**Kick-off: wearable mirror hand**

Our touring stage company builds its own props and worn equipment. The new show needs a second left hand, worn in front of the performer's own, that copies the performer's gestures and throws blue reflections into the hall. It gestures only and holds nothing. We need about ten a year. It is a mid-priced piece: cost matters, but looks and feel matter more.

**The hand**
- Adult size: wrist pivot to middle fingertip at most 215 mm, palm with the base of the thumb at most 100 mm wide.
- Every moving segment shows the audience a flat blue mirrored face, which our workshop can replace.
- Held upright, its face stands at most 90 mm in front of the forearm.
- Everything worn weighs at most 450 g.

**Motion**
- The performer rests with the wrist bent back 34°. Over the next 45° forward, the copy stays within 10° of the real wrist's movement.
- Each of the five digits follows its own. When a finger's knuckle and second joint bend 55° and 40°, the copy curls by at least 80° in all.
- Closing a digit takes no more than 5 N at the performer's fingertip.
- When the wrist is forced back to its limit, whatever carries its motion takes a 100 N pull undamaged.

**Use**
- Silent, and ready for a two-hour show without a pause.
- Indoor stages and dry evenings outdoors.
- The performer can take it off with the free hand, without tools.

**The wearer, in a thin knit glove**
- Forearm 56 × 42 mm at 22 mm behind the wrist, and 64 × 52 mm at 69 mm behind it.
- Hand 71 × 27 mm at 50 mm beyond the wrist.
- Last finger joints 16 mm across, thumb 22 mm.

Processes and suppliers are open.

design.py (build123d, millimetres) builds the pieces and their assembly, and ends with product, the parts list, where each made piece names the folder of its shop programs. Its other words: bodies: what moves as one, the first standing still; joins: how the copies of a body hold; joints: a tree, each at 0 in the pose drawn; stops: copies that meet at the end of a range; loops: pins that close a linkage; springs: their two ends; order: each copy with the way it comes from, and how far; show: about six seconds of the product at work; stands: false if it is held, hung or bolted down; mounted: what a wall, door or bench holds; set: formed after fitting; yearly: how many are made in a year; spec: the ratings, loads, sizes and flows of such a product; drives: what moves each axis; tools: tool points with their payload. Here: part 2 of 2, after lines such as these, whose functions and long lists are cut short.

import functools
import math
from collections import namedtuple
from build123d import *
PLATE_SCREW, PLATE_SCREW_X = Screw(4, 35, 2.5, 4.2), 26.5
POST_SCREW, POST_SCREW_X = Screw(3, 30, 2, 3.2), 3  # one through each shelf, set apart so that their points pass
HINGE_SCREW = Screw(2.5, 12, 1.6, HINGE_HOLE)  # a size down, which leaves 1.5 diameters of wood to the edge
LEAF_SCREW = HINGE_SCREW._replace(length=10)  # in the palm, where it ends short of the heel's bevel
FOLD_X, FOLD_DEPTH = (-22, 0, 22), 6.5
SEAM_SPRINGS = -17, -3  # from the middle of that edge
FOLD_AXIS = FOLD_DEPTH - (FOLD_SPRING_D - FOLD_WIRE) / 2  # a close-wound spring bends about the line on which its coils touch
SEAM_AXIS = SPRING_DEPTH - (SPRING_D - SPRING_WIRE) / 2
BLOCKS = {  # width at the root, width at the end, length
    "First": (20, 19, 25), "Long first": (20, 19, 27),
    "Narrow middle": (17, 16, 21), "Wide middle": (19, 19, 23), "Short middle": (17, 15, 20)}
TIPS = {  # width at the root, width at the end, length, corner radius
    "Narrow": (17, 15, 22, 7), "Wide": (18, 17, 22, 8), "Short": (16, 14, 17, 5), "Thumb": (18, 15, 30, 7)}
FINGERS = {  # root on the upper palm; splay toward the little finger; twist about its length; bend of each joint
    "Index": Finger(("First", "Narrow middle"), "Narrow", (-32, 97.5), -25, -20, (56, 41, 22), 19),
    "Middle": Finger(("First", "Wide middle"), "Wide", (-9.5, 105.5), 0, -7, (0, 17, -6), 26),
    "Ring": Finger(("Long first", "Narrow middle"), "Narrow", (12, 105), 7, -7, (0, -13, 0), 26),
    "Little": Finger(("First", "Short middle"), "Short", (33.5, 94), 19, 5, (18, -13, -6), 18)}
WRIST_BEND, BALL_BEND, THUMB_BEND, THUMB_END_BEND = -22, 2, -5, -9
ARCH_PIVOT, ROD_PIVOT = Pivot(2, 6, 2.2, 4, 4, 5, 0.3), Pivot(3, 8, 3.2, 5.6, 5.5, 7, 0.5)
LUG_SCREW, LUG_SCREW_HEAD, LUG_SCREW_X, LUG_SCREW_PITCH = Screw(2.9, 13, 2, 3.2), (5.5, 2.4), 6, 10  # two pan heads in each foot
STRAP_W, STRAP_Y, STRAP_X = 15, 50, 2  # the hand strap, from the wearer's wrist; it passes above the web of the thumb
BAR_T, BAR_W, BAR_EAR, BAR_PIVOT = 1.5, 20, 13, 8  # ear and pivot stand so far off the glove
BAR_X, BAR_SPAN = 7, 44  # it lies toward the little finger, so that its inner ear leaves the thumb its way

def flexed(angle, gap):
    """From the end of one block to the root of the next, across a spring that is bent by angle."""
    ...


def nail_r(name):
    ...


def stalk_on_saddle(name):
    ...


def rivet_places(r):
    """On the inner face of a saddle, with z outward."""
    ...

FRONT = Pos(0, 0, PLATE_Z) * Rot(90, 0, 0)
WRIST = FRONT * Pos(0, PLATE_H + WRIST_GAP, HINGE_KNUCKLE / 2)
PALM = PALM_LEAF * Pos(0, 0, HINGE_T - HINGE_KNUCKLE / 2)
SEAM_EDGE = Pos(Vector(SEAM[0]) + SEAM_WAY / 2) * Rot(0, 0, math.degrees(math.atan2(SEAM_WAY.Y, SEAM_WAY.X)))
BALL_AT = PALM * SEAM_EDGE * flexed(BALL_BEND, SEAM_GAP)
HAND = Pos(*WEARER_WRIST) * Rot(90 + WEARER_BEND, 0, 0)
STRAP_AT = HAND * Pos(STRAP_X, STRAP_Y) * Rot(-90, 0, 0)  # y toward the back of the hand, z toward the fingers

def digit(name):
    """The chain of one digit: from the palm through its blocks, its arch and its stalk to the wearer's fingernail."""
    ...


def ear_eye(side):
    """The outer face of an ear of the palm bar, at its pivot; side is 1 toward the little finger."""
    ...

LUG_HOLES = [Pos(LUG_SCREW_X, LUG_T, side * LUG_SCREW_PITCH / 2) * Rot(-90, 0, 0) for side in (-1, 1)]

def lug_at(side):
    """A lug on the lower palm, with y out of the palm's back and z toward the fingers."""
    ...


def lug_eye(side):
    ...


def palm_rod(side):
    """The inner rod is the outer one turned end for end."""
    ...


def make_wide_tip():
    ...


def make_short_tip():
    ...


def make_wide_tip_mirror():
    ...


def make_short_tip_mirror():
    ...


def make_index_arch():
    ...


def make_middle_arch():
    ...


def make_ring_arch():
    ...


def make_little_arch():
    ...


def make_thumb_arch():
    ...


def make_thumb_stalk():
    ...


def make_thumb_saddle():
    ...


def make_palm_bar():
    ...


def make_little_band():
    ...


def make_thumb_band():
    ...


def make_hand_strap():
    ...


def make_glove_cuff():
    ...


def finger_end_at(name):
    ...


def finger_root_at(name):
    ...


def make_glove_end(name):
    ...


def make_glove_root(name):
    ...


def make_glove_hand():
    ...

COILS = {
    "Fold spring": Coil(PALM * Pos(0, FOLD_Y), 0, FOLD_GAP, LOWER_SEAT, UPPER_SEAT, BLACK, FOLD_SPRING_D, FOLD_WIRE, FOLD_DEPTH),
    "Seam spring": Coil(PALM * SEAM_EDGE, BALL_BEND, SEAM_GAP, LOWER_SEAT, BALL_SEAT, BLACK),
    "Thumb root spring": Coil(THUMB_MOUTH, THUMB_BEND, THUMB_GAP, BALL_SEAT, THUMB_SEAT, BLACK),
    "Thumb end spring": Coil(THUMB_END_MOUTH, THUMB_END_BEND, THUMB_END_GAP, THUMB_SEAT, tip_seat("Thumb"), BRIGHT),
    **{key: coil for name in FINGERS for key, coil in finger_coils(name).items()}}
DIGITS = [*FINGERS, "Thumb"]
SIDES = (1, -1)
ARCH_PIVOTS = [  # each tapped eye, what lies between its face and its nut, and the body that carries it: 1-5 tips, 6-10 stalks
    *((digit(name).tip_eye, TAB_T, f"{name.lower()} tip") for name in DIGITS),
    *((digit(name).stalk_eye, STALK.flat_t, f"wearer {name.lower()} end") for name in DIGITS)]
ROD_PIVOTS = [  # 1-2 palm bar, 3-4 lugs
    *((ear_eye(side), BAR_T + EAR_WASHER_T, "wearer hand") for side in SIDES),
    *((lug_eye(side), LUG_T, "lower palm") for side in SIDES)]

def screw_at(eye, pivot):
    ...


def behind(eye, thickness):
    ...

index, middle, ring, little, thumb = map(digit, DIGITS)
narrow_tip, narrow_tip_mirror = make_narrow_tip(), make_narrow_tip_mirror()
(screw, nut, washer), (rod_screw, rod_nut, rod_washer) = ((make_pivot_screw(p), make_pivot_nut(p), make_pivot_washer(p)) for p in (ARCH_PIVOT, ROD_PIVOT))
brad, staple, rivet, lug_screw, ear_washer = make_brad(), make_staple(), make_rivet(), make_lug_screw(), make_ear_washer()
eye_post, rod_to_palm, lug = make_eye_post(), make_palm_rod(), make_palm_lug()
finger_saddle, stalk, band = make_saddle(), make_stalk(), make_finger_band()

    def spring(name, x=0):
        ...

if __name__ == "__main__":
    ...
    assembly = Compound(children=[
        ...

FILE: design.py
        *[finger.links[2] * narrow_tip for finger in (index, ring)],  # Narrow tip
        *[finger.links[2] * narrow_tip_mirror for finger in (index, ring)],  # Narrow tip mirror
        middle.links[2] * make_wide_tip(),  # Wide tip-1
        middle.links[2] * make_wide_tip_mirror(),  # Wide tip mirror-1
        little.links[2] * make_short_tip(),  # Short tip-1
        little.links[2] * make_short_tip_mirror(),  # Short tip mirror-1
        *[spring("Fold spring", x) for x in FOLD_X],  # Fold spring
        *[spring("Seam spring", x) for x in SEAM_SPRINGS],  # Seam spring
        spring("Thumb root spring"),  # Thumb root spring-1
        spring("Thumb end spring"),  # Thumb end spring-1
        spring("Index knuckle spring"),  # Index knuckle spring-1
        spring("Index second spring"),  # Index second spring-1
        spring("Index end spring"),  # Index end spring-1
        spring("Middle knuckle spring"),  # Middle knuckle spring-1
        spring("Middle second spring"),  # Middle second spring-1
        spring("Middle end spring"),  # Middle end spring-1
        spring("Ring knuckle spring"),  # Ring knuckle spring-1
        spring("Ring second spring"),  # Ring second spring-1
        spring("Ring end spring"),  # Ring end spring-1
        spring("Little knuckle spring"),  # Little knuckle spring-1
        spring("Little second spring"),  # Little second spring-1
        spring("Little end spring"),  # Little end spring-1
        *[digit(name).tip_eye * eye_post for name in DIGITS],  # Eye post
        index.arch * make_index_arch(),  # Index arch-1
        middle.arch * make_middle_arch(),  # Middle arch-1
        ring.arch * make_ring_arch(),  # Ring arch-1
        little.arch * make_little_arch(),  # Little arch-1
        thumb.arch * make_thumb_arch(),  # Thumb arch-1
        *[screw_at(eye, ARCH_PIVOT) * screw for eye, _, _ in ARCH_PIVOTS],  # Pivot screw
        *[eye * washer for eye, _, _ in ARCH_PIVOTS],  # Pivot washer
        *[behind(eye, thickness) * nut for eye, thickness, _ in ARCH_PIVOTS],  # Pivot nut
        *[PALM * lug_at(side) * lug for side in SIDES],  # Palm lug
        *[PALM * lug_at(side) * hole * lug_screw for side in SIDES for hole in LUG_HOLES],  # Lug screw
        *[palm_rod(side) * rod_to_palm for side in SIDES],  # Palm rod
        *[screw_at(eye, ROD_PIVOT) * rod_screw for eye, _, _ in ROD_PIVOTS],  # Rod screw
        *[eye * rod_washer for eye, _, _ in ROD_PIVOTS],  # Rod washer
        *[behind(ear_eye(side), BAR_T) * ear_washer for side in SIDES],  # Ear washer
        *[behind(eye, thickness) * rod_nut for eye, thickness, _ in ROD_PIVOTS],  # Rod nut
        *[digit(name).nail * finger_saddle for name in FINGERS],  # Saddle
        thumb.nail * make_thumb_saddle(),  # Thumb saddle-1
        *[digit(name).nail * stalk_on_saddle(name) * stalk for name in FINGERS],  # Stalk
        thumb.nail * stalk_on_saddle("Thumb") * make_thumb_stalk(),  # Thumb stalk-1
        *[digit(name).nail * place * rivet for name in DIGITS for place in rivet_places(nail_r(name))],  # Rivet
        *[finger.nail * band for finger in (index, middle, ring)],  # Finger band
        little.nail * make_little_band(),  # Little band-1
        thumb.nail * make_thumb_band(),  # Thumb band-1
        STRAP_AT * Pos(BAR_X - STRAP_X, 0) * make_palm_bar(),  # Palm bar-1
        STRAP_AT * Rot(0, 180, 0) * make_hand_strap(),  # Hand strap-1
        make_glove_cuff(),  # Glove cuff-1
        HAND * make_glove_hand(),  # Glove hand-1
        finger_root_at("Index") * make_glove_root("Index"),  # Glove index root-1
        finger_end_at("Index") * make_glove_end("Index"),  # Glove index end-1
        finger_root_at("Middle") * make_glove_root("Middle"),  # Glove middle root-1
        finger_end_at("Middle") * make_glove_end("Middle"),  # Glove middle end-1
        finger_root_at("Ring") * make_glove_root("Ring"),  # Glove ring root-1
        finger_end_at("Ring") * make_glove_end("Ring"),  # Glove ring end-1
        finger_root_at("Little") * make_glove_root("Little"),  # Glove little root-1
        finger_end_at("Little") * make_glove_end("Little"),  # Glove little end-1
        finger_root_at("Thumb") * make_glove_root("Thumb"),  # Glove thumb root-1
        finger_end_at("Thumb") * make_glove_end("Thumb"),  # Glove thumb end-1
    ])


# ================================================================ the product
def folder(name):
    return name.lower().replace(" ", "_")


def made(names, material, finish):
    return {name: {"folder": folder(name), "material": material, "finish": finish} for name in names}


def bought_spring(coil):
    return {"bought": f"close-wound coil spring {coil.d} x {coil.wire}, cut to {coil.before + coil.gap + coil.after:g}", "material": "spring steel", "finish": coil.finish}


def copies(name, *numbers):
    return [f"{name}-{n}" for n in numbers]


def point(at):
    return [round(v, 4) for v in at.position]


def direction(at, x=0, y=0, z=0):
    return [round(v, 6) for v in (at * Pos(x, y, z)).position - at.position]


def toward(start, end):
    return [round(v, 6) for v in (end.position - start.position).normalized()]


def links_of(name):
    """Body, block and mirror of each link of a digit, from the palm outward."""
    if name == "Thumb":
        return [("thumb first", "Thumb block-1", "Thumb mirror-1"), ("thumb tip", "Thumb tip-1", "Thumb tip mirror-1")]
    finger, so_far = FINGERS[name], [FINGERS[n] for n in DIGITS[: DIGITS.index(name) + 1]]
    numbers = [sum(f.blocks[k] == finger.blocks[k] for f in so_far) for k in (0, 1)] + [sum(f.tip == finger.tip for f in so_far)]
    pieces = [(f"{kind} block", f"{kind} mirror") for kind in finger.blocks] + [(f"{finger.tip} tip", f"{finger.tip} tip mirror")]
    return [(f"{name.lower()} {link}", f"{wood}-{n}", f"{glass}-{n}") for link, (wood, glass), n in zip(("first", "second", "tip"), pieces, numbers)]


def posed(**curls):
    """The knuckle and the second joint of the wearer's digits."""
    return {f"wearer {low} {joint}": angle for low, angles in curls.items() for joint, angle in zip(("knuckle.turn", "second"), angles)}


def alone(name):
    """While one joint moves, the wearer keeps the wrist still and the stiff springs keep the palm flat."""
    still = {joint: 0 for joint in ("wearer wrist", "palm fold", "thumb ball") if joint != name}
    return still | (posed(index=OPEN) if "thumb" in name else posed(middle=CURL, ring=CURL, little=CURL) if name == "palm fold" else {})


def hinge(name, on, moves, at, **more):
    return {"name": name, "type": "hinge", "on": on, "moves": moves, "at": point(at), "axis": direction(at, x=1), **more}


def yielding(joint, sway):
    """A joint that also gives sideways and about its length."""
    return joint | {"type": "ball", "range": {"turn": joint["range"], "tilt": [-sway, sway], "lean": [-sway, sway]}}


def spring_joint(name, on, moves, coil, low, high, flexes, at=Location()):
    """low and high count from the straight joint."""
    coil = COILS[coil]
    return hinge(name, on, moves, coil.mouth * Pos(0, coil.gap / 2) * at, range=[low - coil.bend, high - coil.bend], flexes=flexes, after=alone(name))


def side_spring(name, number, x, moves):
    coil = COILS[name]
    start, end = Pos(x, -coil.before, -coil.under), flexed(coil.bend, coil.gap) * Pos(x, coil.after, -coil.under)
    return {"copy": f"{name}-{number}", "from": ["lower palm", point(coil.mouth * start)], "to": [moves, point(coil.mouth * end)]}


def wearer_joint(name, on, moves, at, nail, turn, flexes):
    """The wearer's own joint, inside the glove; it bends square to the nail."""
    return hinge(name, on, moves, Location(at.position, nail.orientation), range=turn, flexes=flexes, holds_by="hand", after=alone(name))


def put(names, at, travel, x=0, y=0, z=0):
    return {"put": [names] if isinstance(names, str) else names, "from": direction(at, x, y, z), "travel": travel}


def screw_up(k):
    """The screw of a pivot goes through the loose eye into the tapped one, and its nut locks it."""
    eye = ARCH_PIVOTS[k - 1][0]
    return [put(f"Pivot screw-{k}", eye, 8, z=1), put(f"Pivot nut-{k}", eye, 5, z=-1)]


def rod_steps(k, side):
    """A palm rod is screwed to its ear of the palm bar, and its lug to it."""
    def outside(name, travel=6):
        return put(name, WORLD, travel, x=side)

    def inside(name):
        return put(name, WORLD, 6, x=-side)

    return [outside(f"Rod washer-{k}"), outside(f"Palm rod-{k}"), outside(f"Rod screw-{k}", 10), inside(f"Ear washer-{k}"), inside(f"Rod nut-{k}"),
            inside(f"Rod washer-{k + 2}"), inside(f"Palm lug-{k}"), outside(f"Rod screw-{k + 2}", 10), inside(f"Rod nut-{k + 2}")]


SWAY = 20  # the wearer's knuckles spread and roll so far
GIVE = 30
WEARER_RANGES = {
    "Index": ([-75, 10], [-36, 15]), "Middle": ([-10, 75], [-10, 80]), "Ring": ([-10, 85], [-10, 80]),
    "Little": ([-10, 85], [-10, 70]), "Thumb": ([-10, 45], [-15, 45])}
ARCH_SWING = {"Index": [-20, 70], "Middle": [-90, 10], "Ring": [-90, 10], "Little": [-90, 10], "Thumb": [-70, 15]}  # on the stalk
WRIST_STOP = -14.6  # the bevel of the heel meets the front plate
FOLD_STOP, BALL_STOP = 30, 11.6  # the mirrors meet
OPEN, CURL = (-66, -30), (55, 40)
GLOVE = {"bought": "stretch knit glove with long cuff, left, size 7", "material": "fabric", "finish": "#dcb5a2 fabric"}
BUTT_HINGE = {"bought": "butt hinge 40 x 25 x 1, brass-plated steel, 2 screws a leaf 26 apart", "material": "steel", "finish": "brass"}
GLOVE_PARTS = ["Glove cuff", "Glove hand", *(f"Glove {name.lower()} {part}" for name in DIGITS for part in ("root", "end"))]
WOOD_PIECES = ["Front plate", "Lower shelf", "Upper shelf", "Shelf post", "Lower palm", "Upper palm", "Thumb ball", "Thumb block",
               *(f"{k} block" for k in BLOCKS), *(f"{k} tip" for k in TIPS)]
MIRRORS = ["Lower palm mirror", "Upper palm mirror", "Thumb ball mirror", "Thumb mirror", *(f"{k} mirror" for k in BLOCKS), *(f"{k} tip mirror" for k in TIPS)]
TAPES = [f"{shelf} {kind} tape" for kind in ("loop", "hook") for shelf in ("Lower", "Upper")]
WORLD = Location()

bodies = {
    "bracket": ["Front plate-1"],
    "lower palm": ["Lower palm-1", "Lower palm mirror-1", "Hinge moving leaf-1", *copies("Leaf screw", 1, 2), *copies("Palm lug", 1, 2),
                   *copies("Lug screw", 1, 2, 3, 4), *copies("Fold spring", 1, 2, 3), *copies("Seam spring", 1, 2)],
    "upper palm": ["Upper palm-1", "Upper palm mirror-1"],
    "thumb ball": ["Thumb ball-1", "Thumb ball mirror-1"],
    "wearer hand": ["Glove hand-1", "Palm bar-1", "Hand strap-1", *copies("Ear washer", 1, 2)],
    "outer rod": ["Palm rod-1"], "inner rod": ["Palm rod-2"]}
# Wood takes PVA, and a mirror a film of neutral silicone, which lets the wood move and can be cut with a wire
# Springs, posts and stalks are set in epoxy; so are the hinge's leaves and the tapes' ends, under their screws and staples
# While its epoxy sets, a digit lies on its flat faces, packed up to its twist; its springs take up what error is left
joins = [
    *([a, b, "glue"] for a in ("Lower shelf-1", "Upper shelf-1") for b in ("Front plate-1", "Shelf post-1")),
    ["Hinge fixed leaf-1", "Front plate-1", "glue"], ["Hinge moving leaf-1", "Lower palm-1", "glue"],
    *([f"{tape}-1", f"{tape.split()[0]} shelf-1", "glue"] for tape in TAPES),
    *([f"{name} mirror-1", f"{name}-1", "glue"] for name in ("Lower palm", "Upper palm", "Thumb ball")),
    *([spring, "Lower palm-1", "glue"] for spring in (*copies("Fold spring", 1, 2, 3), *copies("Seam spring", 1, 2))),
    ["Fold spring-2", "Upper palm-1", "glue"], ["Seam spring-2", "Thumb ball-1", "glue"],
    *([f"{shelf} hook tape-1", f"{shelf} loop tape-1", "sew"] for shelf in ("Lower", "Upper")),  # hook on loop, which peels open
    ["Hand strap-1", "Glove hand-1", "tie"], ["Hand strap-1", "Palm bar-1", "tie"]]  # wrapped and closed hook on loop
joints = [
    hinge("wrist", "bracket", "lower palm", WRIST, range=[WRIST_STOP, 46], after={"palm fold": 0, "thumb ball": 0}),
    spring_joint("palm fold", "lower palm", "upper palm", "Fold spring", -10, FOLD_STOP, "Fold spring-2", Pos(0, 0, -FOLD_AXIS)),
    spring_joint("thumb ball", "lower palm", "thumb ball", "Seam spring", -4, BALL_STOP, "Seam spring-2", Pos(SEAM_SPRINGS[1], 0, -SEAM_AXIS)),
    # 5 degrees past the end of this range the rods are at their dead centre, and the wooden hand follows no further
    hinge("wearer wrist", "bracket", "wearer hand", HAND, range=[-8, 65], flexes="Glove hand-1", holds_by="hand", after=alone("wearer wrist")),
    *(hinge(f"{rod} rod", "wearer hand", f"{rod} rod", ear_eye(side) * Rot(0, -90 * side, 0), range=[-85, 10]) for rod, side in zip(("outer", "inner"), SIDES))]
loops = [{"between": [f"{rod} rod", "lower palm"], "at": point(lug_eye(side)), "axis": [1, 0, 0]} for rod, side in zip(("outer", "inner"), SIDES)]
loads = [  # a rod's end bears a pull of 50 N, and 5 N at its stalk is the most that a digit may need to close
    {"on": f"Palm lug-{k}", "newtons": 50, "at": point(lug_eye(side)), "way": toward(lug_eye(side), ear_eye(side))} for k, side in enumerate(SIDES, 1)]
hand_steps, glove_steps, arch_steps = [], [], []

for k, name in enumerate(DIGITS, 1):
    low, chain, is_thumb = name.lower(), digit(name), name == "Thumb"
    on, parent = ("thumb ball", "Thumb ball-1") if is_thumb else ("upper palm", "Upper palm-1")
    spring_joints = (("root", -12, 60), ("end", -15, 60)) if is_thumb else (("knuckle", -15, 90), ("second", -22, 90), ("end", -22, 60))
    for (body, wood, glass), (joint, least, most), mouth, link in zip(links_of(name), spring_joints, chain.mouths, chain.links):
        coil = f"{name} {joint} spring"
        bodies[body] = [wood, glass]
        bodies[on if COILS[coil].before > COILS[coil].after else body].append(f"{coil}-1")
        joins += [[glass, wood, "glue"], [f"{coil}-1", parent, "glue"], [f"{coil}-1", wood, "glue"]]
        bend = spring_joint(f"{low} {joint} joint", on, body, coil, least, most, f"{coil}-1")
        joints.append(yielding(bend, GIVE) if is_thumb or joint == "second" else bend)
        hand_steps += [put(f"{coil}-1", mouth, 30, y=1), put(wood, link, 20, y=1), put(glass, link, 10, y=1, z=1)]
        on, parent = body, wood
    root, end, post, arch_copy, rivets = f"Glove {low} root-1", f"Glove {low} end-1", f"Eye post-{k}", f"{name} arch-1", copies("Rivet", 2 * k - 1, 2 * k)
    saddle_copy, stalk_copy = ("Thumb saddle-1", "Thumb stalk-1") if is_thumb else (f"Saddle-{k}", f"Stalk-{k}")
    band_copy = f"{name} band-1" if name in ("Little", "Thumb") else f"Finger band-{k}"
    bodies[on].append(post)
    bodies |= {f"wearer {low} root": [root], f"wearer {low} end": [end, saddle_copy, stalk_copy, *rivets, band_copy], f"{low} arch": [arch_copy]}
    joins += [[post, parent, "glue"], [stalk_copy, saddle_copy, "glue"], *([rivet, stalk_copy, "stake"] for rivet in rivets)]
    joins += [[band_copy, saddle_copy, "tie"], [band_copy, end, "tie"]]  # wrapped and closed hook on loop
    loads.append({"on": stalk_copy, "newtons": 5, "at": point(chain.stalk_eye), "way": toward(chain.tip_eye, chain.stalk_eye)})
    joints += [
        yielding(wearer_joint(f"wearer {low} knuckle", "wearer hand", f"wearer {low} root", finger_root_at(name), chain.nail, WEARER_RANGES[name][0], root), SWAY),
        wearer_joint(f"wearer {low} second", f"wearer {low} root", f"wearer {low} end", finger_end_at(name), chain.nail, WEARER_RANGES[name][1], end),
        hinge(f"{low} arch", f"wearer {low} end", f"{low} arch", chain.stalk_eye * Rot(0, -90, 0), range=ARCH_SWING[name])]
    loops += [  # a pivot is closed at both ends of its screw, which keeps its eyes parallel
        {"between": [f"{low} arch", on], "at": point(chain.tip_eye * Pos(0, 0, z)), "axis": direction(chain.tip_eye, z=1)} for z in (-ARCH_PIVOT.length / 2, ARCH_PIVOT.length / 2)]
    hand_steps.append(put(post, chain.links[-1], 10, z=-1))
    glove_steps += [{"group": f"{low} saddle", "steps": [{"put": [saddle_copy]}, put(stalk_copy, chain.nail, 6, y=1), put(rivets, chain.nail, 6, y=-1)]},
                    put(f"@{low} saddle", chain.nail, 12, y=1), {"put": [band_copy], "in_place": "wound"}]
    arch_steps += [put(f"Pivot washer-{k}", chain.tip_eye, 4, z=1), put(f"Pivot washer-{k + 5}", chain.stalk_eye, 4, z=1),
                   put(arch_copy, chain.tip_eye, 4, z=1), *screw_up(k), *screw_up(k + 5)]

for kind, pivots in (("Pivot", ARCH_PIVOTS), ("Rod", ROD_PIVOTS)):
    for k, (_, _, body) in enumerate(pivots, 1):
        bodies[body] += [f"{kind} {piece}-{k}" for piece in ("washer", "screw", "nut")]

order = [
    {"put": ["Lower shelf-1"]}, put("Shelf post-1", WORLD, 20, z=1), put("Post screw-1", WORLD, 35, z=-1),
    put("Upper shelf-1", WORLD, 20, z=1), put("Post screw-2", WORLD, 35, z=1),
    put("Front plate-1", FRONT, 20, z=1), put(copies("Plate screw", 1, 2), FRONT, 40, z=1), put(copies("Brad", 1, 2, 3, 4), FRONT, 30, z=1),
    put(["Hinge fixed leaf-1", "Hinge moving leaf-1"], FRONT, 20, z=1), put(copies("Hinge screw", 1, 2), FRONT, 20, z=1),
    put("Lower palm-1", PALM, 70, y=1), put(copies("Leaf screw", 1, 2), PALM, 20, z=1), put("Lower palm mirror-1", PALM, 10, z=1),
    put(copies("Fold spring", 1, 2, 3), PALM, 15, y=1), put("Upper palm-1", PALM, 15, y=1), put("Upper palm mirror-1", PALM, 10, z=1),
    {"group": "palm link", "steps": [{"put": ["Palm bar-1"]}, *rod_steps(1, 1), *rod_steps(2, -1)]},
    put("@palm link", PALM, 12, z=-1), put(copies("Lug screw", 1, 2, 3, 4), PALM, 15, z=-1),
    put(copies("Seam spring", 1, 2), PALM * SEAM_EDGE, 12, y=1), put("Thumb ball-1", BALL_AT, 12, y=1), put("Thumb ball mirror-1", BALL_AT, 10, z=1),
    *hand_steps,
    # the tapes are stapled while open; they, the strap and the bands are closed only on the wearer
    put([f"{part}-1" for part in GLOVE_PARTS], WORLD, 80, y=1),
    *({"put": [f"{tape}-1"], "in_place": "wound"} for tape in TAPES),
    put(copies("Staple", *range(1, 7)), WORLD, 15, x=1), put(copies("Staple", *range(7, 13)), WORLD, 15, x=-1),
    {"put": ["Hand strap-1"], "in_place": "threaded"}, *glove_steps, *arch_steps]


def gesture(seconds, wrist=0, fold=0, ball=0, **curls):
    """The wearer's wrist, and the knuckle and second joint of each of the wearer's digits; the wooden hand follows.
    fold and ball: how far the stiff springs of the palm give under the push of the arches."""
    digits = posed(**{name.lower(): (0, 0) for name in DIGITS} | curls)
    return {"move": {"wearer wrist": wrist, "palm fold": fold, "thumb ball": ball, **digits}, "seconds": seconds}


product = {
    "name": "Wearable mirror hand",
    "yearly": 10,
    "pieces": {
        **made(WOOD_PIECES, "pine", "#cc9f76 pine"),
        **made(MIRRORS, "acrylic", "#0b378c plastic"),  # blue sheet with a mirrored back
        **made([*(f"{name} arch" for name in DIGITS), "Palm rod", "Stalk", "Thumb stalk"], "aluminium 6061-T6", "aluminium"),  # formed soft, then aged
        **made(["Eye post", "Saddle", "Thumb saddle", "Palm bar", "Palm lug"], "aluminium 5052-H32", "aluminium"),
        **made([*TAPES, "Hand strap", "Finger band", "Little band", "Thumb band"], "fabric", "black fabric"),
        **{name: bought_spring(coil) for name, coil in COILS.items()},
        **{part: GLOVE for part in GLOVE_PARTS},
        "Hinge fixed leaf": BUTT_HINGE,
        "Hinge moving leaf": BUTT_HINGE,
        "Plate screw": {"bought": f"WOOD {PLATE_SCREW.d}x{PLATE_SCREW.length}", "finish": "blackened steel"},
        "Post screw": {"bought": f"WOOD {POST_SCREW.d}x{POST_SCREW.length}", "finish": "blackened steel"},
        "Hinge screw": {"bought": f"WOOD {HINGE_SCREW.d}x{HINGE_SCREW.length}"},
        "Leaf screw": {"bought": f"WOOD {LEAF_SCREW.d}x{LEAF_SCREW.length}"},
        "Lug screw": {"bought": f"TAPPING {LUG_SCREW.d}x{LUG_SCREW.length}"},
        "Rivet": {"bought": "solid countersunk rivet 1.6 x 5, head 2.8, aluminium", "material": "aluminium", "finish": "aluminium", "set": True},
        "Brad": {"bought": "nail 1.4 x 25, lost head 2.1, steel", "material": "steel", "finish": "blackened steel"},
        "Staple": {"bought": "staple 53/12, crown 11.4 x leg 12, fine wire", "material": "zinc steel", "finish": "zinc steel"},
        "Pivot screw": {"bought": f"ISO7045 M{ARCH_PIVOT.d}x{ARCH_PIVOT.length}"},
        "Pivot washer": {"bought": f"NYLON M{ARCH_PIVOT.d}"},
        "Pivot nut": {"bought": f"ISO4032 M{ARCH_PIVOT.d}"},
        "Rod screw": {"bought": f"ISO7045 M{ROD_PIVOT.d}x{ROD_PIVOT.length}", "finish": "brass"},
        "Rod washer": {"bought": f"NYLON M{ROD_PIVOT.d}"},
        "Rod nut": {"bought": f"ISO4032 M{ROD_PIVOT.d}", "finish": "brass"},
        "Ear washer": {"bought": "large or penny washer ISO7093 M3, 9 x 0.8, zinc steel", "material": "zinc steel", "finish": "zinc steel"}},
    "bodies": bodies,
    "joins": joins,
    "joints": joints,
    "loops": loops,
    "springs": [side_spring("Fold spring", 1, FOLD_X[0], "upper palm"), side_spring("Fold spring", 3, FOLD_X[2], "upper palm"),
                side_spring("Seam spring", 1, SEAM_SPRINGS[0], "thumb ball")],
    "order": order,
    "stops": [{"joint": "wrist", "at": WRIST_STOP, "between": ["Lower palm-1", "Front plate-1"]},
              {"joint": "palm fold", "at": FOLD_STOP, "between": ["Upper palm mirror-1", "Lower palm mirror-1"]},
              {"joint": "thumb ball", "at": BALL_STOP - BALL_BEND, "between": ["Thumb ball mirror-1", "Lower palm mirror-1"]}],
    "drives": [],  # the wearer's hand moves it, through the rods and arches: there is no motor, supply, board, sensor or lead
    "tools": [{"on": "Index tip-1", "at": point(digit("Index").links[-1] * Pos(0, TIPS["Narrow"][2])), "payload_kg": 0}],  # it gestures, and holds nothing
    "spec": {"grams": 390, "loads": loads},
    "show": [
        gesture(0.7, index=OPEN), gesture(0.4, fold=2, index=OPEN, little=CURL), gesture(0.4, fold=5, index=OPEN, ring=CURL, little=CURL),
        gesture(0.7, fold=8, middle=CURL, ring=CURL, little=CURL), gesture(0.7, index=OPEN),
        gesture(0.6, ball=3, index=OPEN, thumb=(10, 30)), gesture(0.5, index=OPEN),
        gesture(0.9, wrist=45, ball=2, index=OPEN), gesture(0.8, index=OPEN), gesture(0.7)],
    "stands": False,
    "mounted": ["Glove cuff-1"],  # it is worn, not bolted down: the forearm in the cuff carries it
}
